We need a compact three-phase servo motor for the feed axes on our customers' machines, about 1,500 a year. It has to deliver 1.25 kW: 2.4 N m continuously at 5,000 rpm, 8.5 N m for one second, and 6,000 rpm at the top. The axes are horizontal, so no holding brake. The cabinet drive gives up to 350 V and 12 A for one second. Its inputs want a resolver (5 V, 4 kHz) and a PT1000 for winding temperature. The machine's cables end in M23 x 1 plugs, one for power and one for signals, and the installer must be able to send them forwards, out to the side or to the rear.

The mounting is fixed: a 100 mm square B5 flange to FF115, so a 95 j6 pilot 3 mm high and four M8 screws on a 115 mm circle. The coupling clamps on a plain 19 k6 x 40 shaft end with an M6 centre thread. It can load the shaft with 400 N sideways at mid-length and 100 N along it. Please stay within 145 mm behind the flange face whichever way the connectors point, 160 mm from the underside to the top, and 4 kg, all without cable plugs. It hangs in a dusty hall at up to 40 °C with some splashing and no air blown over it, so IP54 and insulation class F.

We're a machining and motor-winding shop. Small press and mould tools are fine, but I won't pay for casting dies for big metal parts, and assembly is by hand at a bench. One more thing from service: a fitter must be able to swap the position sensor without rewiring the connector or touching the winding.

---

**What the coupling and the drive ask for**

The power agrees with the torque: 2.4 N m × 524 rad/s = 1.26 kW. The drive sets a window for the winding. To reach 8.5 N m at 12 A I need at least 0.71 N m/A. To stay under 350 V at 6,000 rpm, the back-EMF may be at most 58 V per 1,000 rpm, which is 0.96 N m/A. I aim for 0.86. That draws 2.8 A at rated torque, gives about 312 V at top speed, and leaves 17 % for saturation at peak.

The side load acts 20 mm in front of the flange face. With the bearing centres 15 and 76.5 mm behind it, the front bearing carries 400 × 96.5 / 61.5 = 628 N and the rear one 228 N.

**Twelve teeth, ten poles, and half a cogging step**

Inside a 100 mm square I can bore 88 mm and keep 6 mm of wall at the flats. A 54 mm stator bore and a 30 mm stack then need an air-gap shear of 2.4 / (2π × 0.027² × 0.030) = 17 kPa, which is moderate for surface magnets.

Eight poles would lower the frequency, but each pole would carry a quarter more flux and the yoke would have to grow. Twelve teeth with eight poles also cog only 24 times a turn; with ten poles it is 60 finer steps, 6° apart. I take ten and accept 417 Hz at rated speed. Two rows of magnets, staggered by 3°, cancel the main cogging wave.

At about 0.8 T in the gap a pole carries 0.26 mWb. That puts 1.2 T in a tooth 7 mm wide and 1.0 T in the 4.2 mm yoke. With 82 turns a tooth and four teeth a phase, 4.44 × 83.3 Hz × 328 × 0.933 × 0.26 mWb = 29 V a phase at 1,000 rpm, or 51 V between lines, which is where I want it.

A segmented stator would be easier to wind, but twelve loose segments must be made round again by hand. I keep the sheets whole and wind through 3 mm slot mouths, with a 2.4 mm lane for the needle. It is tight: 82 turns of 0.6 mm wire put 23 mm² of copper into 38 mm² of room.

The sheets are 0.5 mm M400-50A, stamped and bonded, sixty for the stator and sixty for the rotor. The rotor's flats sit 1.5° off the keyway, so turning the rear pack over gives the 3° stagger from one die. The neodymium magnets are bonded under a 0.3 mm glass bandage, with 0.5 mm running clearance. At 6,000 rpm a 3.5 g magnet pulls with 0.0035 × 0.0247 × 628² = 34 N, which is about 12 MPa in the bandage.

**Getting the heat out without a fan**

Hot copper loss is 3 × 2.8² × 2.7 Ω = 63 W, plus iron loss. One second at 12 A puts 1.2 kJ into 246 g of copper and warms it by 12 K, so the continuous point is the hard one. Air around the end windings would insulate them. I pot the stator in its housing with filled class H epoxy, and the heat leaves through the skin and the flange.

The stack is shrunk in by 0.1 mm. Aluminium outgrows steel by 11 × 10⁻⁶ × 88 × 100 K = 0.097 mm, so a hot housing lets go. The resin must then hold the torque. It keys into five splines, 0.75 mm high, behind the stack: 8.5 N m is about 200 N there, nominally 4 MPa over 12 mm of length. But the flanks slope, on 1.5 mm root radii, so a hot test with reversals must show whether they need to be deeper. The price is that a burnt winding costs the housing too.

**A body without castings**

Flange and body milled from one block would start from 2.9 kg of aluminium and turn most of it into chips. Casting dies are ruled out. So the housing is an 83 mm length of extruded 6063, with its screw ribs, tie-bolt ways and corner hollows in the profile. The hollows give the M8 heads and their key a straight way to the flange.

An extrusion can't have a flange, so the front shield is separate, machined from 6061 plate. Four M5 x 80 tie bolts at 3 N m pull with about 3 kN each. With a friction of 0.15 at 50 mm radius they hold some 90 N m against 8.5, and a dowel only clocks the joint. The rear shield and cover are 6061 too. O-rings of 1.5 mm cord, squeezed by 23 %, seal the front shield and the cover.

**Holding the shaft**

The fixed bearing belongs in front, where the load is and where the coupling's position matters. A 6204 has a 20 mm bore, just over the 19 mm shaft end. With 100 N of pull and the 80 N preload its equivalent load is 0.56 × 628 + 2.0 × 180 = 0.71 kN. A catalogue rating of 12.7 kN gives about 19,000 h at 5,000 rpm under full load all the time. A 6202 at the rear slides in its seat under a wave washer, so the shaft can grow.

A 7075 retainer with eight M5 screws clamps the front outer ring. It stands 0.25 mm proud of its seat as drawn and dishes like a spring until the rim lands. I estimate 3 to 12 kN within the tolerances, still to be measured. A pressed-on collar holds the inner ring and gives the coupling its shoulder.

The C45 shaft sees 400 × 0.035 = 14 N m of bending at the front bearing, or 18 MPa at 20 mm diameter. Torsion at the 18.4 mm undercut is 7 MPa at peak torque.

For the shaft opening I weigh a lip seal against a gap. A lip needs length and adds drag and heat. I use a 0.25 mm gap round the collar and the bearing's own contact seals.

**Leads, connectors and the sensor**

Straight receptacles would send the cables upwards. Two bought angled M23 connectors swivel through about 270° until they meet each other, which covers front, outer side and rear. A ring-shaped circuit board on the rear tooth caps joins the coils in star, so nobody has to splice 24 wire ends. The leads lie in loose bows behind the potting and rise near each swivel's axis, so turning a connector hardly pulls them. The earth lead has the most slack.

The resolver sits in a cup at the back of the rear shield, held by two clamps and a shaft nut. Its leads end in a keyed plug under the cover.

**Bench order**

1. Wind and test the stator, slide it into the warmed housing from the front, and pot it.
2. Fit and wire the connectors while both ends are open, then screw in the rear shield.
3. Build the balanced rotor, front shield, front bearing, collar and retainer as one unit.
4. Bring that unit in on a mandrel screwed to the shaft's M8 end. It must run in the rear shield before the magnets reach the stack, or they will snap to the side.
5. Tighten the tie bolts, fit the resolver, set its zero, and close the cover.

**Check against the brief**

- Rated point, 1.25 kW and 2.4 N m at 5,000 rpm: to be tested. The current fits by calculation, but the winding's temperature decides.
- 8.5 N m at 12 A: to be tested after a field calculation, since saturation may take up to 17 %.
- 6,000 rpm within 350 V: met without load, 312 V by calculation. Under load the winding's inductance adds to that, which is to be worked out and then tested.
- Shaft loads: met for strength: 18 MPa in the shaft, 54 if notches triple it, against some 200 that C45 endures in rotating bending, and 0.7 kN on a front bearing rated 12.7. A push of 100 N can overcome the 80 N preload, and the shaft then shifts by the front bearing's play. This stays open: the washer must push harder than 100 N at its weakest, or the customer must allow the play.
- M23 plugs, resolver and PT1000: met.
- Flange and shaft end: met in nominal size. My limits for the pilot and the shaft end stray up to 2 µm outside j6 and k6, and must be corrected before release.
- Cable directions: met, as long as the machine's plate leaves room above the flange for a plug that points forwards, which the customer must still confirm.
- Length behind the flange: met. The cover ends at 113 mm, and a connector reaches 126.5 mm when it points straight to the rear, and 128 mm when it stands some 15° off that, against 145 mm.
- Height: met, 141 of 160 mm.
- Mass: met, under 4 kg. I specify 3.2 kg; my estimates for the pieces add up to 3.5 kg, so that figure must be raised and the first motor goes on the scales.
- Class F at 40 °C: to be tested. I expect about 130 °C in the winding against 155 °C. The heat balance behind that is still to be worked out.
- IP54: to be tested, with the shaft gap as the doubtful place, which may need a lip seal after all.
- Sensor change: met, by cover, plug, nut and clamps.
- No large casting dies: met.
- Hand assembly: met by the order above. The hours for 1,500 a year must still be counted.

The weak spots are the full slots, iron loss in 0.5 mm sheet at 417 Hz, and bearing grease at an estimated 90 to 125 °C. That last figure depends on the customer's mounting plate, which I must ask about. Sums for iron loss and grease life and a trial winding come before release.

design.py (build123d, millimetres) builds the pieces and their assembly, and ends with product, the parts list, where each made piece names the folder of its shop programs. Its other words: bodies: what moves as one, the first standing still; joins: how the copies of a body hold; joints: a tree, each at 0 in the pose drawn; after: joints that move first; holds_by: the pair that keeps a setting, or hand, or load; flexible: thin and springy; cables: drawn only; order: each copy with the way it comes from, and how far; show: about six seconds of the product at work; stands: false if it is held, hung or bolted down; mounted: what a wall, door or bench holds; part_of: the larger machine; in_place: wound, tied or threaded where it sits; carries: the load of its use; yearly: how many are made in a year; spec: the ratings, loads, sizes and flows of such a product; turn: leaves its place by turning; drives: what moves each axis; tolerances: datums, sizes and fits that matter, by piece. Part 1 of 2:

FILE: design.py
"""Ten-pole synchronous servo motor, 1.25 kW, 100 mm B5 flange, with resolver and two swivelling M23 connectors.

Round pieces are built about Z, which runs from the shaft end to the rear; Y is up, and X is to the right as seen from behind.
A name that ends in _Y is a station: the distance behind the flange face.
"""
import math

from build123d import *


# ---------------------------------------------------------------- fits and threads
EDGE = 0.5  # broken edges and lead-ins
LEAD_IN = 1  # where a seal or the stator goes in
SPIGOT_PLAY, COVER_PLAY = 0.03, 0.05  # the shields carry bearings, the cover only seals
SEAT_PLAY = 0.01  # H6 on a bearing's outer ring and on the resolver
SEAT_GRIP = 0.01  # k6 on the shaft end and under the rotor
BEARING_GRIP = 0.006  # k5 in a bearing's inner ring
PITCH = {2.5: 0.45, 3: 0.5, 4: 0.7, 5: 0.8, 6: 1}
CLEARANCE = {4: 4.5, 5: 5.5}
CORD, GROOVE_W, GROOVE_DEEP = 1.5, 2.1, 1.15  # O-rings, greased and squeezed by 23 %

# ---------------------------------------------------------------- body
SIDE, CORNER_R = 100, 5
FLANGE_T, HOUSING_L, COVER_T = 23, 83, 7  # the joint between flange and housing
COVER_Y = FLANGE_T + HOUSING_L
HOLLOW, HOLLOW_R, EDGE_R = 17.5, 7, 1  # the four corner hollows, for the mounting bolts
PILOT_D, PILOT_H = 95, 3  # B5 flange FF115, DIN EN 50347, pilot j6
MOUNT_PCD, MOUNT_D = 115, 9
RIVET_D, RIVET_DEEP, RIVET_UP, RIVET_YS = 2, 4, 18, (5, 102)  # for a riveted rating plate
BORE_D, VOID_D = 88, 86  # stator seat and extruded bore
RELIEF_D, RELIEF_Y = 84.5, 85  # behind the stator the ribs are bored down to five low splines, which key the potting
SPIGOT_ID, FRONT_SPIGOT, REAR_SPIGOT = 83, 6, 4
TIE_M, TIE_L, TIE_X, TIE_UP = 5, 80, 43, 26  # tie bolts, housing to front shield
TIE_VOID, TIE_BORE, TIE_SINK, TIE_THREAD = 6, 9, 12, 10.5
SCREW_M, SCREW_L = 4, 10  # rear shield, cover and earth
RIB_R, RIB_W, RIB_THREAD = 37, 9, 10  # screw ribs inside the housing
RIB_ANGLES, EARTH_ANGLE = (0, 90, 180, 270), 335
COVER_X, COVER_UP, COVER_THREAD, COVER_BORE, COVER_SINK, COVER_WALL = 22, 44, 8.5, 7.5, 4.2, 2.5
PRY_X, PRY_W, PRY_H, PRY_DEEP, PRY_R = 11, 8, 1.5, 3, 2.5  # two notches in the cover's underside take a screwdriver
DOWEL_D, DOWEL_L, DOWEL_IN, DOWEL_GRIP, DOWEL_HOLE = 3, 10, 6, 0.03, 3.2  # clocks the front shield
DOWEL_AT = (COVER_X, -COVER_UP)

# ---------------------------------------------------------------- front bearing
FRONT_BEARING, FRONT_RACE, FRONT_BEARING_Y = (20, 47, 14), 28.6, 8  # 6204 with contact seals, which close the motor at the shaft
FRONT_SHOULDER_Y = FRONT_BEARING_Y + FRONT_BEARING[2]
RECESS_D, RECESS_Y = 70, 7
SHOULDER_D, SHIELD_IN_Y = 41, 25
POCKET_R, POCKET_W, POCKET_Y, POCKET_ARC, POCKETS = 35, 12, 10, 14, 8  # between the shield's ribs
# The retainer bears on the outer ring, and dishes like a spring until its rim seats: by 0.07 to 0.31 within the tolerances, which is 3 to 12 kN
RETAINER_Y, RETAINER_GAP, RETAINER_PLAY = 2, 0.25, 0.1
RETAINER_T = RECESS_Y - RETAINER_GAP - RETAINER_Y
DISH_D, DISH_DEEP, RUNNING_GAP = 40, 2, 0.25
RETAINER_M, RETAINER_L, RETAINER_PCD, RETAINER_SCREWS, RETAINER_THREAD = 5, 16, 58, 8, 12.2
COLLAR_D, COLLAR_GRIP, COLLAR_STEP = 30, 0.04, 1

# ---------------------------------------------------------------- stator
TEETH, SHEET, SHEETS, STACK_Y = 12, 0.5, 60, 35  # the stack is made up to its length within 0.25, by a sheet more or less
STACK = SHEET * SHEETS
STACK_END_Y = STACK_Y + STACK
TOOTH_PITCH, FIRST_TOOTH = 360 / TEETH, 195
STATOR_BORE = 54
STATOR_GRIP = 0.1  # the shrink fit centres the stack; when the housing is hot, the potting carries its torque and its heat
TOOTH_W, SHOE_X, YOKE_X, SLOT_MOUTH, PUNCH_R = 7, 28.5, 38.5, 3, 0.5
NOTCH_D, PEG_X, PEG_HOLE, PEG_D, PEG_L = 2, 39, 2, 1.8, 2.5
LINER_T, LINER_LIP, LINER_OUT = 0.25, 3, 2
LINER_L = STACK + 2 * LINER_OUT
WIRE_D, TURNS = 0.6, 82  # on each tooth
COIL_X0, COIL_X1, COIL_LANE = SHOE_X + LINER_T, YOKE_X - LINER_T, 2.4
COIL_BORE, SADDLE_R = TOOTH_W + 2 * LINER_T, 1
SADDLE_H = LINER_OUT + SADDLE_R
COIL_LONG = STACK + 2 * SADDLE_H
CAP_H, CAP_DRAFT, CAP_R = 9, 0.75, 0.35
INNER_T, OUTER_T, OUTER_W = 1.25, 1.5, 18
POST_D, POST_L, POST_IN, POST_GRIP = 1, 9, 2.5, 0.08  # terminal pins: the winder wraps each coil end round one, and they carry the wiring ring
BOSS_W, BOSS_H, WRAP_W = 2.8, 5, 4.2  # a pin's boss on the cap, and the gap in the flange above it
RING_Y = STACK_END_Y + CAP_H
RING_OD, RING_ID, RING_T = 83, 56, 1.6
POST_R, POST_ANGLE, PAD_R, PAD_HOLE, SENSOR_HOLE = 40, 6, 36, 1.4, 4.5
LEAD_SLOTS, SENSOR_SLOT = {"U": 1, "V": 2, "W": 3}, 4  # slot n lies between teeth n and n + 1
POT_Y, POT_END_Y, POT_GAP = 25.5, 77, 0.5  # the resin's two faces, and its room to the front spigot
SENSOR_W, SENSOR_L, SENSOR_OUT = 4, 12, 1

# ---------------------------------------------------------------- rotor
POLES, ROWS, STAGGER = 10, 2, 3
CORE_BORE, CORE_PLAY, CORE_FLAT, CORE_D, POCKET_PLAY = 22, 0.05, 23.2, 49.6, 0.6
VENT_D, VENT_R = 5.5, 18
INDEX_D, INDEX_AT = 2, (0, 13.6)  # on one side of the keyway: the stacking fixture's pin takes a sheet one way up only
MAGNET_W, MAGNET_T, MAGNET_EDGE, MAGNET_L = 13, 3, 1.2, STACK / ROWS
ROTOR_D, BANDAGE_T = 2 * (CORE_FLAT + MAGNET_T), 0.3
DISC_T, DISC_GRIP = 3, 0.06
KEY_B, KEY_L, KEY_SHAFT, KEY_HUB, KEY_PLAY = 6, 28, 3.5, 2.8, 0.06  # DIN 6885 A: N9 in the shaft, D10 in the sheets
KEY_Y = STACK_Y + STACK / 2

# ---------------------------------------------------------------- rear bearing and resolver
REAR_BEARING, REAR_RACE, REAR_BEARING_Y = (15, 35, 11), 21.4, 71  # 6202 with shields
WAVE_Y = REAR_BEARING_Y + REAR_BEARING[2]
WAVE_OD, WAVE_ID, WAVE_T, WAVE_HIGH, WAVE_SPLIT = 35.05, 28.2, 0.45, 1.7, 6  # split, it clings in the bearing's seat and keeps the shim there
SHIM_OD, SHIM_ID, SHIM_T = 34.8, 25, 0.5
SHIM_Y = WAVE_Y + WAVE_HIGH
CIRCLIP_T, CIRCLIP_GROOVE, CIRCLIP_SLOT = 1, 14.3, 1.1  # DIN 471 15 x 1
CIRCLIP_B, CIRCLIP_LUG, CIRCLIP_WIDE, CIRCLIP_GAP, CIRCLIP_HOLE = 2.2, 3.6, 3.4, 3.3, 1.7
REAR_SEAT_Y, REAR_FLANGE_T = 98, 3.5
HUB_Y, HUB_D, CONE_Y, CUP_OD, CUP_ID = 70, 43, 85, 60, 55
WINDOW_R, WINDOW_W, WINDOW_ARC, WINDOWS = 36.5, 11, 42, 4
LEAD_SLOT_W = 7
RESOLVER_Y, RESOLVER_D, RESOLVER_L, RESOLVER_BORE = 87, 36.83, 16.1, 10  # size 15 resolver, body h7
RESOLVER_SEAT, RESOLVER_ROTOR_D, RESOLVER_GAP = 6, 21, 0.3
RESOLVER_GROOVE_D, RESOLVER_GROOVE_AT, RESOLVER_GROOVE_W = 34.4, 2.4, 2
CLAMP_STEP, CLAMP_POCKET = 0.9, 10  # each clamp lies in a pocket whose floor is this far above the resolver's foot
CUP_FLOOR_Y, CLAMP_Y, NUT_Y = RESOLVER_Y + RESOLVER_SEAT, RESOLVER_Y + CLAMP_STEP, RESOLVER_Y + RESOLVER_L
CLAMP_PCD, CLAMP_D, CLAMP_FOOT, CLAMP_FLAT, CLAMP_T, CLAMP_M, CLAMP_SCREW_L, CLAMP_THREAD = 44, 9, 6.8, 3.5, 3.1, 3, 10, 8
CLAMP_GAP = 0.25  # under its foot, so that its rim bears on the resolver: 0.05 at the least
JACK_R, JACK_W, JACK_T, JACK_L, JACK_RIM, JACK_PITCH = 29, 6.6, 4.4, 4, 1, 1.25  # the socket for the resolver's leads, in a slot of the cup
JACK_EARS, JACK_WALL, JACK_DEEP, JACK_HEAD = 9.5, 0.7, 3.5, 2.5
NUT_M, NUT_PITCH, NUT_AF, NUT_H = 8, 0.75, 13, 4

# ---------------------------------------------------------------- shaft
END_D, END_L = 19, 40  # IEC 60072 shaft end, k6
UNDERCUT_R, UNDERCUT_DEEP, UNDERCUT_Y = 2.5, 0.3, -1.25  # the grinding wheel's run-out before the collar
CENTRE_M, CENTRE_THREAD, CENTRE_DRILL = 6, 16, 21  # centre hole DIN 332-D M6
CENTRE_BORE, CENTRE_BORE_L, CENTRE_MOUTH = 6.4, 5, 9.6
TAIL_D, TAIL_L, TAIL_MOUTH = 2, 3.5, 4  # rear centre hole
BODY_D, BACK_D, SHAFT_END_Y = 27, 20, 108.5
CORE_Y, CORE_END_Y = STACK_Y - DISC_T, STACK_END_Y + DISC_T + EDGE
STUB_END_Y, NECK_D, NECK_W = 102, 6.8, 1.5  # thread relief

# ---------------------------------------------------------------- connectors, M23 x 1
PLUG_X, PLUG_Y, WIRE_HOLE = 18, 85.5, 16
BASE_W, BASE_T, BASE_R, BASE_PITCH, BASE_H, BASE_NECK = 26, 3, 2.5, 19.8, 7, 23
BASE_M, BASE_SCREW_L, BASE_THREAD, BASE_SEAL = 2.5, 8, 5.6, 18
COLUMN_D, COLUMN_H, COLUMN_BORE, HOOD_D, HOOD_FROM, ROOF_T = 24, 41, 15, 25.2, 8, 2.5
BAND_FROM, SKIRT_FROM, SKIRT_LEAD = 35.5, 9, 6  # the cap: a band round the roof, and a skirt down the back whose edge slants forward
HATCH_W, HATCH_FROM = 13, 16  # under the cap the elbow is open, so that the leads are laid in
POWER_BULGE, SIGNAL_BULGE = 1.5, 0.5  # of the cap, to the rear
SWIVEL_D, SWIVEL_PLAY, BEAD_D, BEAD_AT, BEAD_H = 18.5, 0.1, 20.5, 4, 1.5  # the bead keeps the elbow in its base
MOUTH_UP, MOUTH_OUT, NECK_OD, WEB_W, WEB_OUT = 26.5, 41, 21.5, 17, 14
SHELL_L, SHELL_D, SHELL_THREAD, SHELL_RIM, SHELL_STUB, STUB_L = 17.5, 22, 23, 24, 19, 4
MOUTH_D, MOUTH_DEEP, SIGNAL_MOUTH, INSERT_D, INSERT_END = 20, 11, 2, 17, 27
PIN_TIP, PIN_L, BARREL_L, THICK_PIN, THIN_PIN, BARREL_WALL = 3.5, 25, 12, 2, 1, 0.4
THICK_LEAD, THIN_LEAD = 1.6, 0.8
SWIVEL_RANGE = (-44, 224)  # a connector alone turns about 300; here its neighbour stops it both ways

# ---------------------------------------------------------------- labels and earth lug
FILM = 0.15
PLATE_L, PLATE_H, PLATE_R, PLATE_Y = 68, 50, 1, 59
LABEL_L, LABEL_H, LABEL_R, LABEL_Y, LABEL_UP = 13, 43, 1.5, 15, 2.5
EYE_D, EYE_HOLE, EYE_T, EYE_NECK, EYE_BARREL, EYE_BARREL_L = 8, 4.3, 0.75, 6.2, 3.3, 4.8
EYE_TURN, LOCK_OD, LOCK_T = -107, 9, 0.5


def polar(r, angle):
    return r * math.cos(math.radians(angle)), r * math.sin(math.radians(angle))


def corners(x, y):
    return [(x, y), (-x, y), (-x, -y), (x, -y)]


def slot_angle(n):
    return FIRST_TOOTH + (n + 0.5) * TOOTH_PITCH


def slot_edge(x, gap):
    """How far from its tooth's middle, at x, a line lies that keeps half the gap from the middle of the slot."""
    half = math.radians(TOOTH_PITCH / 2)
    return x * math.tan(half) - gap / 2 / math.cos(half)


TOOTH_ANGLES = [FIRST_TOOTH + n * TOOTH_PITCH for n in range(TEETH)]
TIES, COVER_SCREWS = corners(TIE_X, TIE_UP), corners(COVER_X, COVER_UP)
BASE_SCREWS = corners(BASE_PITCH / 2, BASE_PITCH / 2)
WINDOW_ANGLES = [(n + 0.5) * 360 / WINDOWS for n in range(WINDOWS)]
POWER_THICK = [polar(5.6, a) for a in (150, 90, 30)] + [(0, 0)]  # U, V, W, earth, as seen from the shaft
POWER_THIN = [polar(5.8, a) for a in (210, 250, 290, 330)]
SIGNAL_THIN = [polar(5.4, 20 + 40 * n) for n in range(9)] + [polar(2.1, 120 * n) for n in range(3)]
RESOLVER_PINS = [SIGNAL_THIN[number - 1] for number in (10, 1, 11, 2, 7, 5)]
THICK_RISES, SENSOR_RISES = [(-2.6, -0.5), (0, 1.6), (2.6, -0.5), (0, -1.2)], [(-1.2, -3), (1.2, -3)]  # the leads rise close round the swivel's axis
POST_SPOTS = [polar(POST_R, side * POST_ANGLE) for side in (-1, 1)]  # on a tooth that lies along X
PAD_SPOTS = [polar(POST_R, a + side * POST_ANGLE) for a in TOOTH_ANGLES for side in (-1, 1)]
WRAP_H = (BOSS_H + CAP_H) / 2


# ================================================================ shared features
def broken(profile):
    """A turned outline of (diameter, z) corners; a third number chamfers that corner."""
    points = []
    for n, (d, z, *size) in enumerate(profile):
        if not size:
            points.append((d, z))
            continue
        for other in (profile[n - 1], profile[(n + 1) % len(profile)]):
            share = size[0] / math.hypot((other[0] - d) / 2, other[1] - z)
            points.append((d + (other[0] - d) * share, z + (other[1] - z) * share))
    return points


def half_section(profile):
    """The sketch that is revolved about Z."""
    return Plane.XZ * Face(Wire.make_polygon([(d / 2, z) for d, z in broken(profile)]))


def seal_groove(d, z):
    """The section of an O-ring groove in a spigot that fits a bore d; z is its middle."""
    root, a, b = d - 2 * GROOVE_DEEP, z - GROOVE_W / 2, z + GROOVE_W / 2
    return half_section([(root, a), (d, a), (d, b), (root, b)])


def drilled_depth(m, thread):
    return thread + 2 * PITCH[m]


def tapped(m, thread):
    """Blind tapped holes at the current locations."""
    Hole(m / 2, thread)
    Hole((m - PITCH[m]) / 2, drilled_depth(m, thread))


def body_outline():
    """The square with its four corner hollows, common to housing and cover."""
    with BuildSketch() as outline:
        Rectangle(SIDE, SIDE)
        with Locations(*corners(SIDE / 2, SIDE / 2)):
            RectangleRounded(2 * HOLLOW, 2 * HOLLOW, HOLLOW_R, mode=Mode.SUBTRACT)
        fillet([v for v in outline.vertices() if max(abs(v.X), abs(v.Y)) > SIDE / 2 - 0.01], EDGE_R)
    return outline.sketch


def housing_section():
    """The extruded profile: bore, screw ribs and ways for the tie bolts."""
    with BuildSketch() as void:
        Circle(VOID_D / 2)
        for angle in (*RIB_ANGLES, EARTH_ANGLE):
            with Locations(Rot(0, 0, angle) * Pos(RIB_R + RIB_W / 2, 0)):
                SlotCenterToCenter(RIB_W, RIB_W, mode=Mode.SUBTRACT)
        fillet([v for v in void.vertices() if math.hypot(v.X, v.Y) > VOID_D / 2 - 0.01], 1.5)
    with BuildSketch() as section:
        add(body_outline())
        add(void.sketch, mode=Mode.SUBTRACT)
        with Locations(*TIES):
            Circle(TIE_VOID / 2, mode=Mode.SUBTRACT)
    return section.sketch


def side_plane(up, z):
    return Plane((-SIDE / 2, up, z), z_dir=(-1, 0, 0))


# ================================================================ housing, shields and cover
FRONT_PILOT = [(RECESS_D, 0), (RECESS_D, -PILOT_H), (PILOT_D, -PILOT_H, EDGE), (PILOT_D, 0)]
SPIGOT_END_Y = FLANGE_T + FRONT_SPIGOT
FRONT_BACK = [(0, FLANGE_T), (0, SHIELD_IN_Y), (SPIGOT_ID, SHIELD_IN_Y), (SPIGOT_ID, SPIGOT_END_Y), (BORE_D - SPIGOT_PLAY, SPIGOT_END_Y, EDGE), (BORE_D - SPIGOT_PLAY, FLANGE_T)]
FRONT_BORE = [(RECESS_D + 2 * EDGE, -PILOT_H), (RECESS_D, EDGE - PILOT_H), (RECESS_D, RECESS_Y),
              (FRONT_BEARING[1] + SEAT_PLAY, RECESS_Y, EDGE), (FRONT_BEARING[1] + SEAT_PLAY, FRONT_SHOULDER_Y),
              (SHOULDER_D, FRONT_SHOULDER_Y), (SHOULDER_D, SHIELD_IN_Y)]
FRONT_SEAL_Y = FLANGE_T + FRONT_SPIGOT / 2


def make_front_shield():
    """Origin: the middle of the flange face."""
    with BuildPart() as shield:
        with BuildSketch():
            RectangleRounded(SIDE, SIDE, CORNER_R)
            with PolarLocations(MOUNT_PCD / 2, 4, 45):
                Circle(MOUNT_D / 2, mode=Mode.SUBTRACT)
        extrude(amount=FLANGE_T)
        chamfer(shield.faces().sort_by(Axis.Z)[0].edges(), EDGE)
        revolve(half_section(FRONT_PILOT), Axis.Z)
        revolve(half_section(FRONT_BACK), Axis.Z)
        revolve(seal_groove(BORE_D, FRONT_SEAL_Y), Axis.Z, mode=Mode.SUBTRACT)
        revolve(half_section([(0, -PILOT_H), *FRONT_BORE, (0, SHIELD_IN_Y)]), Axis.Z, mode=Mode.SUBTRACT)
        with BuildSketch(Plane.XY.offset(POCKET_Y)):  # pockets that leave eight ribs
            for n in range(POCKETS):
                middle = (n + 0.5) * 360 / POCKETS
                SlotArc(Edge.make_circle(POCKET_R, start_angle=middle - POCKET_ARC / 2, end_angle=middle + POCKET_ARC / 2), POCKET_W)
        extrude(amount=SHIELD_IN_Y - POCKET_Y, mode=Mode.SUBTRACT)
        with Locations(Plane.XY.offset(RECESS_Y).reverse()), PolarLocations(RETAINER_PCD / 2, RETAINER_SCREWS):
            tapped(RETAINER_M, RETAINER_THREAD)
        with Locations(*[(*spot, FLANGE_T) for spot in TIES]):
            tapped(TIE_M, TIE_THREAD)
        with Locations((*DOWEL_AT, FLANGE_T)):
            Hole((DOWEL_D - DOWEL_GRIP) / 2, DOWEL_IN + 2)
        with Locations(side_plane(RIVET_UP, RIVET_YS[0])):
            Hole(RIVET_D / 2, RIVET_DEEP)
    return shield.part


HOUSING_FRONT = [(BORE_D + LEAD_IN, 0), (BORE_D, LEAD_IN), (BORE_D, STACK_END_Y - FLANGE_T),
                 (RELIEF_D, STACK_END_Y - FLANGE_T), (RELIEF_D, RELIEF_Y - FLANGE_T)]
HOUSING_REAR = [(BORE_D + LEAD_IN, HOUSING_L), (BORE_D, HOUSING_L - LEAD_IN), (BORE_D, REAR_SEAT_Y - FLANGE_T)]
PLUG_SPOTS = [(x, PLUG_Y - FLANGE_T) for x in (-PLUG_X, PLUG_X)]
WIRE_HOLE_DEEP = 19


def make_housing():
    """Origin: the middle of its front face."""
    with BuildPart() as housing:
        extrude(housing_section(), amount=HOUSING_L)
        for bore in (HOUSING_FRONT, HOUSING_REAR):
            revolve(half_section([(0, bore[0][1]), *bore, (0, bore[-1][1])]), Axis.Z, mode=Mode.SUBTRACT)
        with Locations(*[(*spot, HOUSING_L) for spot in TIES]):
            Hole(TIE_BORE / 2, TIE_SINK)
        with Locations(*[(*spot, HOUSING_L) for spot in COVER_SCREWS]):
            tapped(SCREW_M, COVER_THREAD)
        with Locations(*[(*polar(RIB_R, a), REAR_SEAT_Y - FLANGE_T) for a in (*RIB_ANGLES, EARTH_ANGLE)]):
            tapped(SCREW_M, RIB_THREAD)
        with Locations(DOWEL_AT):
            Hole(DOWEL_HOLE / 2, DOWEL_L - DOWEL_IN + 1)
        with Locations(*[Plane((x, SIDE / 2, z), x_dir=(1, 0, 0), z_dir=(0, 1, 0)) for x, z in PLUG_SPOTS]):
            Hole(WIRE_HOLE / 2, WIRE_HOLE_DEEP)
            with Locations(*BASE_SCREWS):
                tapped(BASE_M, BASE_THREAD)
        with Locations(side_plane(RIVET_UP, RIVET_YS[1] - FLANGE_T)):
            Hole(RIVET_D / 2, RIVET_DEEP)
    return housing.part


RETAINER_H = FRONT_BEARING_Y - RETAINER_Y
RETAINER_OD, RETAINER_ID, PRESS_OD = RECESS_D - RETAINER_PLAY, COLLAR_D + 2 * RUNNING_GAP, FRONT_BEARING[1] - RETAINER_PLAY
RETAINER = [(RETAINER_ID, DISH_DEEP), (DISH_D, DISH_DEEP), (DISH_D, 0), (RETAINER_OD, 0), (RETAINER_OD, RETAINER_T, 0.3),
            (PRESS_OD, RETAINER_T), (PRESS_OD, RETAINER_H, 0.3), (SHOULDER_D, RETAINER_H), (SHOULDER_D, RETAINER_T), (RETAINER_ID, RETAINER_T)]


def make_bearing_retainer():
    """Origin: the middle of its outer face."""
    with BuildPart() as retainer:
        revolve(half_section(RETAINER), Axis.Z)
        with PolarLocations(RETAINER_PCD / 2, RETAINER_SCREWS):
            Hole(CLEARANCE[RETAINER_M] / 2)
    return retainer.part


HUB_Z, CLAMP_Z, REAR_SEAT_D = HUB_Y - REAR_SEAT_Y, CLAMP_Y - REAR_SEAT_Y, REAR_BEARING[1] + SEAT_PLAY
FLOOR_Z, RESOLVER_Z, CUP_FLOOR_Z = SHIM_Y + SHIM_T - REAR_SEAT_Y, RESOLVER_Y - REAR_SEAT_Y, CUP_FLOOR_Y - REAR_SEAT_Y
REAR_OUTSIDE = [(HUB_D, HUB_Z), (CUP_OD, CONE_Y - REAR_SEAT_Y), (CUP_OD, 0), (BORE_D - SPIGOT_PLAY, 0, EDGE), (BORE_D - SPIGOT_PLAY, REAR_FLANGE_T)]
REAR_CUP = [(CUP_ID, REAR_FLANGE_T), (CUP_ID, CUP_FLOOR_Z), (RESOLVER_D + SEAT_PLAY, CUP_FLOOR_Z, EDGE), (RESOLVER_D + SEAT_PLAY, RESOLVER_Z), (SHIM_ID, RESOLVER_Z)]
REAR_BORE = [(REAR_SEAT_D + 2 * LEAD_IN, HUB_Z), (REAR_SEAT_D, HUB_Z + LEAD_IN), (REAR_SEAT_D, FLOOR_Z), (SHIM_ID, FLOOR_Z)]


def make_rear_shield():
    """A cup that carries the rear bearing and the resolver. Origin: the middle of the face that seats on the housing's ribs."""
    with BuildPart() as shield:
        revolve(half_section(REAR_OUTSIDE + REAR_CUP + REAR_BORE[::-1]), Axis.Z)
        with BuildSketch():
            for middle in WINDOW_ANGLES:
                SlotArc(Edge.make_circle(WINDOW_R, start_angle=middle - WINDOW_ARC / 2, end_angle=middle + WINDOW_ARC / 2), WINDOW_W)
        extrude(amount=REAR_FLANGE_T, mode=Mode.SUBTRACT)
        with BuildSketch(Plane.XY.offset(REAR_FLANGE_T)):  # the resolver's socket sits in whichever slot comes to lie under the connector
            with PolarLocations(CUP_OD / 2, WINDOWS, WINDOW_ANGLES[0]):
                Rectangle(WINDOW_W, LEAD_SLOT_W)
        extrude(amount=CUP_FLOOR_Z - REAR_FLANGE_T, mode=Mode.SUBTRACT)
        with Locations(*[polar(RIB_R, a) for a in RIB_ANGLES]):
            Hole(CLEARANCE[SCREW_M] / 2)
        with Locations((0, 0, CUP_FLOOR_Z)), PolarLocations(CLAMP_PCD / 2, 2):
            Hole(CLAMP_POCKET / 2, CUP_FLOOR_Z - CLAMP_Z)
        with Locations((0, 0, CLAMP_Z)), PolarLocations(CLAMP_PCD / 2, 2):
            tapped(CLAMP_M, CLAMP_THREAD)
    return shield.part


COVER_SPIGOT = [(SPIGOT_ID, 0), (SPIGOT_ID, -REAR_SPIGOT), (BORE_D - COVER_PLAY, -REAR_SPIGOT, 0.3), (BORE_D - COVER_PLAY, 0)]
COVER_SEAL_Z = -REAR_SPIGOT / 2


def make_rear_cover():
    """Origin: the middle of the face that seats on the housing."""
    with BuildPart() as cover:
        extrude(body_outline(), amount=COVER_T)
        chamfer(cover.edges().filter_by(Plane.XY), EDGE)
        Hole(SPIGOT_ID / 2, COVER_T - COVER_WALL)
        revolve(half_section(COVER_SPIGOT), Axis.Z)
        revolve(seal_groove(BORE_D, COVER_SEAL_Z), Axis.Z, mode=Mode.SUBTRACT)
        with Locations(*[(*spot, COVER_T) for spot in COVER_SCREWS]):
            CounterBoreHole(CLEARANCE[SCREW_M] / 2, COVER_BORE / 2, COVER_SINK, COVER_T)
        with BuildSketch():  # pry notches
            with Locations((-PRY_X, -SIDE / 2), (PRY_X, -SIDE / 2)):
                RectangleRounded(PRY_W, 2 * PRY_DEEP, PRY_R)
        extrude(amount=PRY_H, mode=Mode.SUBTRACT)
    return cover.part


def make_rating_plate():
    with BuildPart() as plate:
        with BuildSketch():
            RectangleRounded(PLATE_L, PLATE_H, PLATE_R)
        extrude(amount=FILM)
    return plate.part


def make_warning_label():
    with BuildPart() as label:
        with BuildSketch():
            RectangleRounded(LABEL_L, LABEL_H, LABEL_R)
        extrude(amount=FILM)
    return label.part


# ================================================================ stator
def slot_corners():
    """One slot, with its middle along X: from inside the bore, round the shoe, up the tooth to the yoke, and back."""
    half = TOOTH_PITCH / 2
    side = [(SHOE_X, slot_edge(SHOE_X, SLOT_MOUTH)), (SHOE_X, TOOTH_W / 2), (YOKE_X, TOOTH_W / 2)]
    side = [(STATOR_BORE / 2 - 1.5, -SLOT_MOUTH / 2)] + [tuple(Vector(p).rotate(Axis.Z, -half))[:2] for p in side]
    return side + [(YOKE_X / math.cos(math.radians(half)), 0)] + [(x, -y) for x, y in side[::-1]]


def stator_outline():
    """A tooth lies along X."""
    with BuildSketch() as slot:
        Polygon(*slot_corners(), align=None)
        fillet(slot.vertices(), PUNCH_R)
    with BuildSketch() as outline:
        Circle((BORE_D + STATOR_GRIP) / 2)
        Circle(STATOR_BORE / 2, mode=Mode.SUBTRACT)
        with PolarLocations(0, TEETH, TOOTH_PITCH / 2):
            add(slot.sketch, mode=Mode.SUBTRACT)
        with PolarLocations(BORE_D / 2, TEETH):  # for the stacking fixture; later the resin runs through them
            Circle(NOTCH_D / 2, mode=Mode.SUBTRACT)
    return outline.sketch


def make_stator_lamination():
    with BuildPart() as lamination:
        extrude(stator_outline(), amount=SHEET)
        with PolarLocations(PEG_X, TEETH):
            Hole(PEG_HOLE / 2)
    return lamination.part


def liner_path():
    """The liner's outer face: lip, tooth flank, yoke, and the same on the other side."""
    inside = slot_corners()[2:-2]
    lip = Vector(inside[0]) + Vector(0, LINER_LIP).rotate(Axis.Z, -TOOTH_PITCH / 2)
    return [(lip.X, lip.Y), *inside, (lip.X, -lip.Y)]


def make_slot_liner():
    """In its slot's coordinates; it stands out at each end of the stack and laps the tooth caps."""
    with BuildPart() as liner:
        with BuildSketch(Plane.XY.offset(-LINER_L / 2)):
            with BuildLine():
                FilletPolyline(*liner_path(), radius=PUNCH_R)
                offset(amount=LINER_T, side=Side.LEFT)
            make_face()
        extrude(amount=LINER_L)
    return liner.part


def cap_flanges():
    """They keep the wire on the tooth, and are as wide as the winding needle's lane allows."""
    with BuildSketch() as flanges:
        Polygon(*[(x, side * slot_edge(x, COIL_LANE)) for x, side in ((SHOE_X, -1), (SHOE_X, 1), (SHOE_X - INNER_T, 1), (SHOE_X - INNER_T, -1))], align=None)
        with Locations((YOKE_X + OUTER_T / 2, 0)):
            Rectangle(OUTER_T, OUTER_W)
    return flanges.sketch


def cap_bosses():
    """For the terminal pins, behind the outer flange."""
    with BuildSketch() as bosses:
        with Locations(*POST_SPOTS):
            Circle(BOSS_W / 2)
        split(bisect_by=Plane.YZ.offset(YOKE_X + OUTER_T / 2), keep=Keep.TOP)
    return bosses.sketch


def boss_roots(edges):
    """Of edges or vertices, those where a boss meets the flange's back."""
    return [e for e in edges if abs(e.center().X - YOKE_X - OUTER_T) < 0.2 and 0.5 < abs(abs(e.center().Y) - POST_SPOTS[1][1]) < BOSS_W]


def make_tooth_cap():
    """Origin: on the motor's axis, in the stack's end face; the tooth lies along X."""
    with BuildPart() as cap:
        with BuildSketch(Plane.YZ.offset(SHOE_X - INNER_T / 2)) as saddle:
            Rectangle(TOOTH_W, SADDLE_H, align=(Align.CENTER, Align.MIN))
            fillet(saddle.vertices().group_by(Axis.Y)[-1], SADDLE_R)
        extrude(amount=YOKE_X - SHOE_X + INNER_T)
        extrude(cap_flanges(), amount=CAP_H, taper=CAP_DRAFT)
        fillet([e for e in cap.edges() if e.center().Z > 0.01 and e.bounding_box().max.Z < SADDLE_H + 0.01 and e.bounding_box().size.X < 0.1], CAP_R)
        extrude(cap_bosses(), amount=CAP_H, taper=CAP_DRAFT)
        fillet(boss_roots([e for e in cap.edges() if e.length > CAP_H - 1]), CAP_R)
        with BuildSketch(Plane.YZ.offset(YOKE_X)) as gaps:  # room to wrap the wire
            with Locations(*[(y, CAP_H) for _, y in POST_SPOTS]):
                Trapezoid(WRAP_W, CAP_H - BOSS_H, 90 - CAP_DRAFT, rotation=180, align=(Align.CENTER, Align.MIN))
            fillet(gaps.vertices().group_by(Axis.Y)[0], CAP_R)
        extrude(amount=WRAP_W, mode=Mode.SUBTRACT)
        with Locations(*[(*spot, BOSS_H) for spot in POST_SPOTS]):
            Hole((POST_D - POST_GRIP) / 2, POST_IN)
        with Locations((PEG_X, 0, 0)):
            Cylinder(PEG_D / 2, PEG_L, align=(Align.CENTER, Align.CENTER, Align.MAX))
        chamfer(cap.edges().group_by(Axis.Z)[0], 0.3)
    return cap.part


def make_terminal_pin():
    """Origin: the end that is pressed into the cap."""
    with BuildPart() as pin:
        Cylinder(POST_D / 2, POST_L, align=(Align.CENTER, Align.CENTER, Align.MIN))
        chamfer(pin.edges().filter_by(GeomType.CIRCLE), 0.3)
    return pin.part


def coil_build(x):
    return slot_edge(x, COIL_LANE) - COIL_BORE / 2


def coil_outside(*stations):
    with BuildPart() as outside:
        for x in stations:
            with BuildSketch(Plane.YZ.offset(x)):
                RectangleRounded(COIL_BORE + 2 * coil_build(x), COIL_LONG + 2 * coil_build(x), SADDLE_R + coil_build(x))
        loft(ruled=True)
    return outside.part


def make_coil():
    """The room that the wire fills. Origin: on the motor's axis, in the middle of the stack."""
    with BuildPart() as coil:
        add(coil_outside(COIL_X0, COIL_X1))
        with BuildSketch(Plane.YZ):
            RectangleRounded(COIL_BORE, COIL_LONG, SADDLE_R)
        extrude(amount=YOKE_X, mode=Mode.SUBTRACT)
        chamfer([e for e in coil.edges() if e.bounding_box().size.X < 0.01 and abs(e.center().Y) < COIL_BORE / 2 + 0.01 and abs(e.center().Z) < COIL_LONG / 2 + 0.01], PUNCH_R - LINER_T)  # clear of the liner's bends
    return coil.part


def ring_outline():
    with BuildSketch() as outline:
        Circle(RING_OD / 2)
        Circle(RING_ID / 2, mode=Mode.SUBTRACT)
    return outline.sketch


def make_wiring_ring():
    """The board that joins the twelve coils in star. All coils are wound alike, so it is right in each of its twelve positions."""
    with BuildPart() as ring:
        extrude(ring_outline(), amount=RING_T)
        with Locations(*PAD_SPOTS, *[polar(PAD_R, slot_angle(n)) for n in LEAD_SLOTS.values()]):
            Hole(PAD_HOLE / 2)
        with Locations(polar(PAD_R, slot_angle(SENSOR_SLOT))):
            Hole(SENSOR_HOLE / 2)
    return ring.part


def make_temperature_sensor():
    """In a flattened sleeve. Origin: where its leads leave."""
    with BuildPart() as sensor:
        with BuildSketch():
            RectangleRounded(SENSOR_W, COIL_LANE, 0.6)
        extrude(amount=-SENSOR_L)
    return sensor.part


POT_STEP_Y, POT_NOSE_D = SPIGOT_END_Y + POT_GAP, SPIGOT_ID - POT_GAP
POTTING = [(STATOR_BORE, POT_Y), (POT_NOSE_D, POT_Y), (POT_NOSE_D, POT_STEP_Y), (BORE_D, POT_STEP_Y), (BORE_D, STACK_END_Y),
           (VOID_D, STACK_END_Y), (VOID_D, POT_END_Y), (STATOR_BORE, POT_END_Y)]


def wound_tooth():
    """What the resin flows round on one tooth: coil, caps, pins and coil ends."""
    with BuildPart() as tooth:
        with Locations((0, 0, KEY_Y)):
            add(coil_outside(SHOE_X, YOKE_X))
        for end in (Plane.XY.offset(STACK_END_Y), Plane.XY.offset(STACK_Y).reverse()):
            with BuildSketch(end) as foot:
                add(cap_flanges())
                add(cap_bosses())
                fillet(boss_roots(foot.vertices()), CAP_R)
            extrude(amount=BOSS_H)
            with BuildSketch(end):
                add(cap_flanges())
                with Locations(*POST_SPOTS):
                    Rectangle(2 * WRAP_W, BOSS_W, mode=Mode.SUBTRACT)
            extrude(amount=CAP_H)
        with BuildSketch(Plane.XY.offset(STACK_END_Y + BOSS_H)):
            with Locations(*POST_SPOTS):
                Circle(POST_D / 2)
        extrude(amount=POST_L - POST_IN)
        with BuildSketch(Plane.YZ.offset(COIL_X1)):
            with Locations(*[(y, STACK_END_Y + WRAP_H) for _, y in POST_SPOTS]):
                Circle(WIRE_D / 2)
        extrude(amount=POST_SPOTS[0][0] - COIL_X1)
    return tooth.part


def make_potting():
    """Resin, cast under vacuum round a mandrel with the stator in its housing. It fills the slots and their mouths, parts the phases,
    embeds the wiring ring, and bonds the stack and the coil ends to the wall. Origin: on the axis, in the plane of the flange face."""
    with BuildPart() as resin:
        revolve(half_section(POTTING), Axis.Z)
        with BuildSketch(Plane.XY.offset(STACK_END_Y)):  # the housing's splines
            add(housing_section())
            Circle(RELIEF_D / 2, mode=Mode.SUBTRACT)
        extrude(amount=POT_END_Y - STACK_END_Y, mode=Mode.SUBTRACT)
        with BuildSketch(Plane.XY.offset(STACK_Y)):
            add(stator_outline(), rotation=FIRST_TOOTH)
        extrude(amount=STACK, mode=Mode.SUBTRACT)
        with PolarLocations(0, TEETH, FIRST_TOOTH):
            add(wound_tooth(), mode=Mode.SUBTRACT)
        with Locations((0, 0, KEY_Y)), PolarLocations(0, TEETH, slot_angle(0)):
            add(make_slot_liner(), mode=Mode.SUBTRACT)
        with BuildSketch(Plane.XY.offset(RING_Y)):
            add(ring_outline())
        extrude(amount=RING_T, mode=Mode.SUBTRACT)
        with Locations(*[(*polar(PAD_R, slot_angle(n)), POT_END_Y) for n in LEAD_SLOTS.values()]):
            Hole(THICK_LEAD / 2, POT_END_Y - RING_Y)
        with Locations(Rot(0, 0, slot_angle(SENSOR_SLOT)) * Pos(PAD_R, 0, STACK_END_Y + SENSOR_OUT)):
            add(make_temperature_sensor(), mode=Mode.SUBTRACT)
            with Locations(*[(side * THIN_LEAD, 0, 0) for side in (-1, 1)]):
                Cylinder(THIN_LEAD / 2, POT_END_Y - STACK_END_Y, align=(Align.CENTER, Align.CENTER, Align.MIN), mode=Mode.SUBTRACT)
    return resin.solids().sort_by(SortBy.VOLUME)[-1]


# ================================================================ rotor
END_FIT, CORE_FIT = END_D + SEAT_GRIP, CORE_BORE + SEAT_GRIP
FRONT_FIT, REAR_FIT = FRONT_BEARING[0] + BEARING_GRIP, REAR_BEARING[0] + BEARING_GRIP
STUB_FIT = RESOLVER_BORE - SEAT_PLAY
SHAFT_FRONT = [(END_FIT - 2 * LEAD_IN, -END_L), (END_FIT, LEAD_IN - END_L), (END_FIT, 0), (FRONT_FIT, LEAD_IN),
               (FRONT_FIT, FRONT_SHOULDER_Y), (BODY_D, FRONT_SHOULDER_Y, 0.3), (BODY_D, CORE_Y)]
SHAFT_REAR = [(NUT_M - 2 * EDGE, SHAFT_END_Y), (NUT_M, SHAFT_END_Y - EDGE), (NUT_M, STUB_END_Y), (STUB_FIT, STUB_END_Y, 0.3),
              (STUB_FIT, RESOLVER_Y), (REAR_FIT, RESOLVER_Y, EDGE), (REAR_FIT, REAR_BEARING_Y), (BACK_D, REAR_BEARING_Y),
              (BACK_D, CORE_END_Y), (CORE_FIT, CORE_END_Y, EDGE), (CORE_FIT, CORE_Y)]
SHOULDERS, SHOULDER_R = [(FRONT_FIT, FRONT_SHOULDER_Y), (CORE_FIT, CORE_Y), (REAR_FIT, REAR_BEARING_Y)], 0.5
SHAFT_GROOVES = [(CIRCLIP_GROOVE, WAVE_Y, CIRCLIP_SLOT), (NECK_D, STUB_END_Y, NECK_W)]  # root, front wall, width


def make_shaft():
    """Origin: on the axis, in the plane of the flange face."""
    with BuildPart() as shaft:
        revolve(half_section([(0, -END_L), *SHAFT_FRONT, *SHAFT_REAR[::-1], (0, SHAFT_END_Y)]), Axis.Z)
        fillet([e for e in shaft.edges().filter_by(GeomType.CIRCLE) for d, z in SHOULDERS if abs(2 * e.radius - d) + abs(e.arc_center.Z - z) < 0.01], SHOULDER_R)
        for root, z, width in SHAFT_GROOVES:
            revolve(half_section([(root, z), (BODY_D, z), (BODY_D, z + width), (root, z + width)]), Axis.Z, mode=Mode.SUBTRACT)
        with Locations((0, 0, UNDERCUT_Y)):
            Torus(END_FIT / 2 - UNDERCUT_DEEP + UNDERCUT_R, UNDERCUT_R, mode=Mode.SUBTRACT)
        with Locations(Plane.XY.offset(-END_L).reverse()):
            CounterSinkHole(CENTRE_BORE / 2, CENTRE_MOUTH / 2, CENTRE_BORE_L, 60)
            Hole(CENTRE_M / 2, CENTRE_THREAD)
            Hole((CENTRE_M - PITCH[CENTRE_M]) / 2, CENTRE_DRILL)
        with Locations((0, 0, SHAFT_END_Y)):
            CounterSinkHole(TAIL_D / 2, TAIL_MOUTH / 2, TAIL_L, 60)
        with BuildSketch(Plane.YZ.offset(CORE_BORE / 2 - KEY_SHAFT)):  # keyway
            with Locations((0, KEY_Y)):
                SlotOverall(KEY_L, KEY_B, rotation=90)
        extrude(amount=KEY_B, mode=Mode.SUBTRACT)
    return shaft.part


COLLAR_BORE = FRONT_FIT - COLLAR_GRIP
COLLAR = [(COLLAR_BORE, 0, LEAD_IN), (COLLAR_D, 0, EDGE), (COLLAR_D, FRONT_BEARING_Y - COLLAR_STEP), (BODY_D, FRONT_BEARING_Y - COLLAR_STEP),
          (BODY_D, FRONT_BEARING_Y), (COLLAR_BORE, FRONT_BEARING_Y, EDGE)]


def make_shaft_collar():
    """The coupling's shoulder, which also locks the front bearing's inner ring."""
    with BuildPart() as collar:
        revolve(half_section(COLLAR), Axis.Z)
    return collar.part


DISC_BORE = CORE_FIT - DISC_GRIP


def make_balancing_disc():
    with BuildPart() as disc:
        with BuildSketch():
            Circle(ROTOR_D / 2)
            Circle(DISC_BORE / 2, mode=Mode.SUBTRACT)
        extrude(amount=DISC_T)
        chamfer(disc.edges().filter_by(GeomType.CIRCLE).group_by(SortBy.RADIUS)[0], EDGE)
    return disc.part


def rotor_outline():
    """Ten flats with a nib between each two. They lie half the stagger off the keyway, so a pack turned over staggers its row."""
    with BuildSketch() as outline:
        Circle(CORE_D / 2)
        with PolarLocations(CORE_FLAT + MAGNET_T, POLES, STAGGER / 2):
            RectangleRounded(2 * MAGNET_T, MAGNET_W + POCKET_PLAY, SHEET / 2, mode=Mode.SUBTRACT)
    return outline.sketch


def make_rotor_lamination():
    with BuildPart() as lamination:
        with BuildSketch():
            add(rotor_outline())
            Circle((CORE_FIT + CORE_PLAY) / 2, mode=Mode.SUBTRACT)
            with Locations((CORE_BORE / 2, 0)):
                RectangleRounded(2 * KEY_HUB, KEY_B + KEY_PLAY, SHEET / 2, mode=Mode.SUBTRACT)
            with Locations(INDEX_AT):
                Circle(INDEX_D / 2, mode=Mode.SUBTRACT)
            with PolarLocations(VENT_R, POLES):
                Circle(VENT_D / 2, mode=Mode.SUBTRACT)
        extrude(amount=SHEET)
    return lamination.part


def make_magnet():
    """Loaf-shaped, for a near-sine field. Origin: the middle of its flat's front edge."""
    with BuildPart() as magnet:
        with BuildSketch():
            with BuildLine():
                Polyline((MAGNET_EDGE, MAGNET_W / 2), (0, MAGNET_W / 2), (0, -MAGNET_W / 2), (MAGNET_EDGE, -MAGNET_W / 2))
                ThreePointArc((MAGNET_EDGE, -MAGNET_W / 2), (MAGNET_T, 0), (MAGNET_EDGE, MAGNET_W / 2))
            make_face()
        extrude(amount=MAGNET_L)
    return magnet.part


def make_ring(inner, outer, length):
    """Bandage, shim and lock washer."""
    with BuildPart() as ring:
        with BuildSketch():
            Circle(outer / 2)
            Circle(inner / 2, mode=Mode.SUBTRACT)
        extrude(amount=length)
    return ring.part


# ================================================================ resolver, bought
def make_resolver_stator():
    with BuildPart() as stator:
        with BuildSketch():
            Circle(RESOLVER_D / 2)
            Circle(RESOLVER_ROTOR_D / 2 + RESOLVER_GAP, mode=Mode.SUBTRACT)
        extrude(amount=RESOLVER_L)
        for z in (RESOLVER_GROOVE_AT, RESOLVER_L - RESOLVER_GROOVE_AT - RESOLVER_GROOVE_W):
            with BuildSketch(Plane.XY.offset(z)):
                Circle(RESOLVER_D / 2)
                Circle(RESOLVER_GROOVE_D / 2, mode=Mode.SUBTRACT)
            extrude(amount=RESOLVER_GROOVE_W, mode=Mode.SUBTRACT)
    return stator.part


def make_resolver_rotor():
    with BuildPart() as rotor:
        with BuildSketch():
            Circle(REAR_BEARING[0] / 2)
        extrude(amount=RESOLVER_L)
        for z, length in ((0.5, 5), (7.5, 8)):  # rotary transformer, then the wound core
            with BuildSketch(Plane.XY.offset(z)):
                Circle(RESOLVER_ROTOR_D / 2)
            extrude(amount=length)
        Hole(RESOLVER_BORE / 2)
    return rotor.part


def make_resolver_clamp():
    """Its rim lies in the resolver's groove, toward -X; half a turn brings its flat there, and lets the resolver pass."""
    foot = RESOLVER_GROOVE_AT - CLAMP_STEP
    with BuildPart() as clamp:
        with BuildSketch(Plane.XY.offset(CLAMP_GAP)):
            Circle(CLAMP_FOOT / 2)
        extrude(amount=foot - CLAMP_GAP)
        with BuildSketch(Plane.XY.offset(foot)):
            Circle(CLAMP_D / 2)
            split(bisect_by=Plane.YZ.offset(CLAMP_FLAT), keep=Keep.BOTTOM)
        extrude(amount=CLAMP_T - foot)
        Hole(CLAMP_M / 2 + 0.1)
    return clamp.part


def jack_mouth(play):
    """The plug's nose. One corner is cut, so that it goes in one way only."""
    with BuildSketch() as mouth:
        Rectangle(JACK_T - 2 * JACK_WALL - play, JACK_W - 2 * JACK_WALL - play)
        chamfer(mouth.vertices().sort_by(Axis((0, 0, 0), (1, 1, 0)))[-1], JACK_WALL)
    return mouth.sketch


def make_resolver_socket():
    """Origin: the middle of the face with which its ears lie on the cup's rim."""
    with BuildPart() as socket:
        with BuildSketch():
            Rectangle(JACK_T, JACK_W)
        extrude(amount=-JACK_L)
        with BuildSketch():
            Rectangle(JACK_T, JACK_EARS)
        extrude(amount=JACK_RIM)
        with BuildSketch(Plane.XY.offset(JACK_RIM)):
            add(jack_mouth(0))
        extrude(amount=-JACK_DEEP, mode=Mode.SUBTRACT)
    return socket.part


def make_resolver_plug():
    """In the socket's coordinates."""
    with BuildPart() as plug:
        with BuildSketch(Plane.XY.offset(JACK_RIM)):
            Rectangle(JACK_T, JACK_W)
        extrude(amount=JACK_HEAD)
        with BuildSketch(Plane.XY.offset(JACK_RIM)):
            add(jack_mouth(0.1))
        extrude(amount=-JACK_DEEP)
        chamfer(plug.edges().group_by(Axis.Z)[0], 0.3)
    return plug.part


# ================================================================ connectors, bought
def make_connector_base():
    """Origin: the middle of the face that seals on the housing."""
    with BuildPart() as base:
        with BuildSketch():
            RectangleRounded(BASE_W, BASE_W, BASE_R)
        extrude(amount=BASE_T)
        with BuildSketch(Plane.XY.offset(BASE_T)):
            Circle(BASE_NECK / 2)
        extrude(amount=BASE_H - BASE_T)
        with Locations(*BASE_SCREWS):
            Hole(BASE_M / 2 + 0.2)
        Hole(WIRE_HOLE / 2)
        with Locations((0, 0, BASE_H)):
            Hole((SWIVEL_D + SWIVEL_PLAY) / 2, BASE_H - BASE_T + 1)
        with BuildSketch(Plane.XY.offset(BEAD_AT - SWIVEL_PLAY)):
            Circle((BEAD_D + SWIVEL_PLAY) / 2)
        extrude(amount=BEAD_H + SWIVEL_PLAY, mode=Mode.SUBTRACT)
        with BuildSketch():
            Circle(BASE_SEAL / 2 + GROOVE_W)
            Circle(BASE_SEAL / 2, mode=Mode.SUBTRACT)
        extrude(amount=GROOVE_DEEP, mode=Mode.SUBTRACT)
    return base.part

def make_connector_socket():
    """The foot of the elbow, which turns in the base. In the base's coordinates."""
    with BuildPart() as socket:
        revolve(half_section([(COLUMN_BORE, BASE_T - 1), (SWIVEL_D, BASE_T - 1), (SWIVEL_D, BASE_H), (BASE_NECK, BASE_H, 0.3), (BASE_NECK, HOOD_FROM),
                              (COLUMN_BORE, HOOD_FROM)]), Axis.Z)
        revolve(half_section([(SWIVEL_D, BEAD_AT), (BEAD_D, BEAD_AT), (BEAD_D, BEAD_AT + BEAD_H), (SWIVEL_D, BEAD_AT + BEAD_H)]), Axis.Z)
    return socket.part


NECK = Plane((0, SHELL_L - MOUTH_OUT, MOUTH_UP), x_dir=(1, 0, 0), z_dir=(0, 1, 0))


def make_connector_hood(nose):
    """The elbow's column, open at the top and the back, and the neck, which points to -Y."""
    with BuildPart() as hood:
        with BuildSketch(Plane.XY.offset(HOOD_FROM)):
            Circle(COLUMN_D / 2)
        extrude(amount=COLUMN_H - ROOF_T - HOOD_FROM)
        with BuildSketch(Plane.XY.offset(HOOD_FROM)):  # web under the neck
            RectangleRounded(WEB_W, WEB_OUT, 3, align=(Align.CENTER, Align.MAX))
        extrude(amount=MOUTH_UP - HOOD_FROM - 5)
        with BuildSketch(NECK):
            Circle(NECK_OD / 2)
        extrude(amount=MOUTH_OUT - SHELL_L)
        with BuildSketch(NECK):  # rim; on the power connector it has a nose at the top
            Circle(COLUMN_D / 2)
            if nose:
                with Locations((0, -COLUMN_D / 2)):
                    RectangleRounded(3, 2, 0.8)
        extrude(amount=1.5)
        Hole(COLUMN_BORE / 2, COLUMN_H)
        with BuildSketch(Plane.XY.offset(HATCH_FROM)):
            Rectangle(HATCH_W, COLUMN_D, align=(Align.CENTER, Align.MIN))
        extrude(amount=COLUMN_H, mode=Mode.SUBTRACT)
        with Locations(NECK):
            Hole(SHELL_STUB / 2, STUB_L)
            Hole(INSERT_D / 2, MOUTH_OUT - SHELL_L)
    return hood.part


def make_connector_cap(bulge):
    """Shuts the elbow once the leads lie in it. In the base's coordinates."""
    with BuildPart() as cap:
        with BuildSketch(Plane.XY.offset(SKIRT_FROM)):
            with Locations((0, bulge / 2)):
                SlotCenterToCenter(bulge, HOOD_D, rotation=90)
        extrude(amount=COLUMN_H - SKIRT_FROM)
        fillet(cap.edges().group_by(Axis.Z)[-1], 1)
        with Locations((0, 0, COLUMN_H)):
            Hole(HOOD_D / 2 - 3, 0.3)
        Hole(COLUMN_D / 2, COLUMN_H - ROOF_T)
        with BuildSketch(Plane.YZ):
            Polygon((0, SKIRT_FROM), (-SKIRT_LEAD, BAND_FROM), (-HOOD_D, BAND_FROM), (-HOOD_D, SKIRT_FROM), align=None)
        extrude(amount=HOOD_D, both=True, mode=Mode.SUBTRACT)
        with Locations(NECK):
            Hole(NECK_OD / 2, MOUTH_OUT - SHELL_L - SKIRT_LEAD)
    return cap.part


def make_shell(mouth, thread_from, thread_to, behind):
    """Z points into the connector, from the power connector's mouth."""
    crests = [p for z in range(thread_from, thread_to) for p in ((SHELL_THREAD - 0.22, z + 0.5), (SHELL_THREAD, z + 1))]  # M23 x 1 as shallow rings
    with BuildPart() as shell:
        revolve(half_section([(MOUTH_D, mouth), (SHELL_D, mouth), (SHELL_D, thread_from), *crests, *behind, (SHELL_STUB, SHELL_L), (SHELL_STUB, SHELL_L + STUB_L),
                              (INSERT_D, SHELL_L + STUB_L), (INSERT_D, MOUTH_DEEP), (MOUTH_D, MOUTH_DEEP)]), Axis.Z)
    return shell.part


GRIP_RING_BORE, GRIP_RING_CORD, GRIP_RING_AT = 20, 2, 14  # it keeps the plug's nut from shaking loose


def make_power_shell():
    a, b = GRIP_RING_AT - GRIP_RING_CORD * 0.65, GRIP_RING_AT + GRIP_RING_CORD * 0.65
    return make_shell(0, 5, 12, [(SHELL_D, a), (GRIP_RING_BORE, a), (GRIP_RING_BORE, b), (SHELL_D, b), (SHELL_D, SHELL_L)])


def make_signal_shell():
    with BuildPart() as shell:
        add(make_shell(SIGNAL_MOUTH, 4, 11, [(SHELL_D, 12), (SHELL_D, 14), (SHELL_RIM, 14.5), (SHELL_RIM, SHELL_L)]))
        with BuildSketch(Plane.XY.offset(MOUTH_DEEP)):  # the key that clocks the plug
            with Locations((0, MOUTH_D / 2)):
                Rectangle(1.5, 1.6)
        extrude(amount=SIGNAL_MOUTH + 1 - MOUTH_DEEP)
    return shell.part


def pin_holes(spots, d):
    with Locations(*[(-x, y, INSERT_END) for x, y in spots]):
        CounterBoreHole(d / 2, d / 2 + BARREL_WALL, INSERT_END - PIN_TIP - PIN_L + BARREL_L, INSERT_END)


def make_power_insert():
    lining = MOUTH_D - 2
    with BuildPart() as insert:
        revolve(half_section([(0, MOUTH_DEEP - 1), (lining, MOUTH_DEEP - 1), (lining, 0.2, 0.3), (MOUTH_D, 0.2), (MOUTH_D, MOUTH_DEEP),
                              (INSERT_D, MOUTH_DEEP), (INSERT_D, INSERT_END), (0, INSERT_END)]), Axis.Z)
        with BuildSketch(Plane.XY.offset(1)):  # keys
            with Locations(*[Rot(0, 0, a) * Pos(lining / 2, 0) for a in (55, 125, 270)]):
                Rectangle(1.4, 2.5)
        extrude(amount=MOUTH_DEEP - 2)
        with BuildSketch(Plane.XY.offset(MOUTH_DEEP - 1)):  # collars that lengthen the creepage
            with Locations(*POWER_THICK):
                Circle(THICK_PIN)
        extrude(amount=-1.5)
        pin_holes(POWER_THICK, THICK_PIN)
        pin_holes(POWER_THIN, THIN_PIN)
    return insert.part


def make_signal_insert():
    with BuildPart() as insert:
        with BuildSketch(Plane.XY.offset(MOUTH_DEEP - 1.5)):
            Circle(INSERT_D / 2)
        extrude(amount=INSERT_END - MOUTH_DEEP + 1.5)
        pin_holes(SIGNAL_THIN, THIN_PIN)
    return insert.part


def make_pin(d):
    """A crimp contact. Origin: its tip."""
    with BuildPart() as pin:
        with BuildSketch():
            Circle(d / 2)
        extrude(amount=PIN_L - BARREL_L)
        fillet(pin.edges().group_by(Axis.Z)[0], 0.4 * d)
        with BuildSketch(Plane.XY.offset(PIN_L - BARREL_L)):
            Circle(d / 2 + BARREL_WALL)
        extrude(amount=BARREL_L)
    return pin.part


# ================================================================ standard parts
def make_socket_screw(m, length, head_d, head_h, key):
    with BuildPart() as screw:
        revolve(half_section([(0, -length), (m, -length, 0.12 * m), (m, 0), (head_d, 0), (head_d, head_h, 0.08 * m), (0, head_h)]), Axis.Z)
        with BuildSketch(Plane.XY.offset(head_h)):
            RegularPolygon(key / 2, 6, major_radius=False)
        extrude(amount=-0.6 * head_h, mode=Mode.SUBTRACT)
    return screw.part


def make_bearing_ring(sizes, race, outer):
    """The outer ring carries the row of balls and the seals; the inner ring has the raceway."""
    bore, outside, width = sizes
    ball = (outside - bore) / 3.4
    with BuildPart() as ring:
        if outer:
            revolve(half_section([(race, 0), (outside, 0, EDGE), (outside, width, EDGE), (race, width)]), Axis.Z)
        else:
            revolve(half_section([(bore, 0, EDGE), (race, 0), (race, width), (bore, width, EDGE)]), Axis.Z)
        with Locations((0, 0, width / 2)):
            Torus((bore + outside) / 4, ball / 2 - 0.05 * outer, mode=Mode.ADD if outer else Mode.SUBTRACT)
    return ring.part


def make_o_ring(bore, cord):
    with BuildPart() as ring:
        Torus((bore + cord) / 2, cord / 2)
    return ring.part


def make_wave_washer():
    def rim(radius):
        wave = (WAVE_HIGH - WAVE_T) / 2
        return Edge.make_spline([(*polar(radius, a), wave + wave * math.cos(math.radians(3 * a))) for a in range(WAVE_SPLIT // 2, 360, WAVE_SPLIT)])

    with BuildPart() as washer:
        extrude(Face.make_surface_from_curves(rim(WAVE_ID / 2), rim(WAVE_OD / 2)), amount=WAVE_T, dir=(0, 0, 1))
    return washer.part


def make_circlip():
    inner, across = CIRCLIP_GROOVE / 2, (CIRCLIP_GAP + CIRCLIP_WIDE) / 2
    with BuildPart() as ring:
        with BuildSketch() as flat:
            with Locations((0, 0.2 * CIRCLIP_B)):
                Circle(inner + 0.8 * CIRCLIP_B)
            with Locations((-across, -0.6 * inner), (across, -0.6 * inner)):
                Rectangle(CIRCLIP_WIDE, inner + CIRCLIP_LUG, align=(Align.CENTER, Align.MAX))
            Circle(inner + CIRCLIP_LUG, mode=Mode.INTERSECT)
            Circle(inner, mode=Mode.SUBTRACT)
            Rectangle(CIRCLIP_GAP, inner + 2 * CIRCLIP_LUG, align=(Align.CENTER, Align.MAX), mode=Mode.SUBTRACT)
            fillet(flat.vertices(), 0.15 * CIRCLIP_B)
            down = math.sqrt((inner + CIRCLIP_LUG - CIRCLIP_HOLE) ** 2 - across**2)
            with Locations((-across, -down), (across, -down)):
                Circle(CIRCLIP_HOLE / 2, mode=Mode.SUBTRACT)
        extrude(amount=CIRCLIP_T)
    return ring.part


def make_key():
    with BuildPart() as key:
        with BuildSketch():
            SlotOverall(KEY_L, KEY_B)
        extrude(amount=KEY_B)
        chamfer(key.edges().filter_by(Plane.XY), 0.3)
    return key.part


def make_dowel():
    with BuildPart() as dowel:
        Cylinder(DOWEL_D / 2, DOWEL_L, align=(Align.CENTER, Align.CENTER, Align.MIN))
        chamfer(dowel.edges().filter_by(GeomType.CIRCLE), 0.3)
    return dowel.part
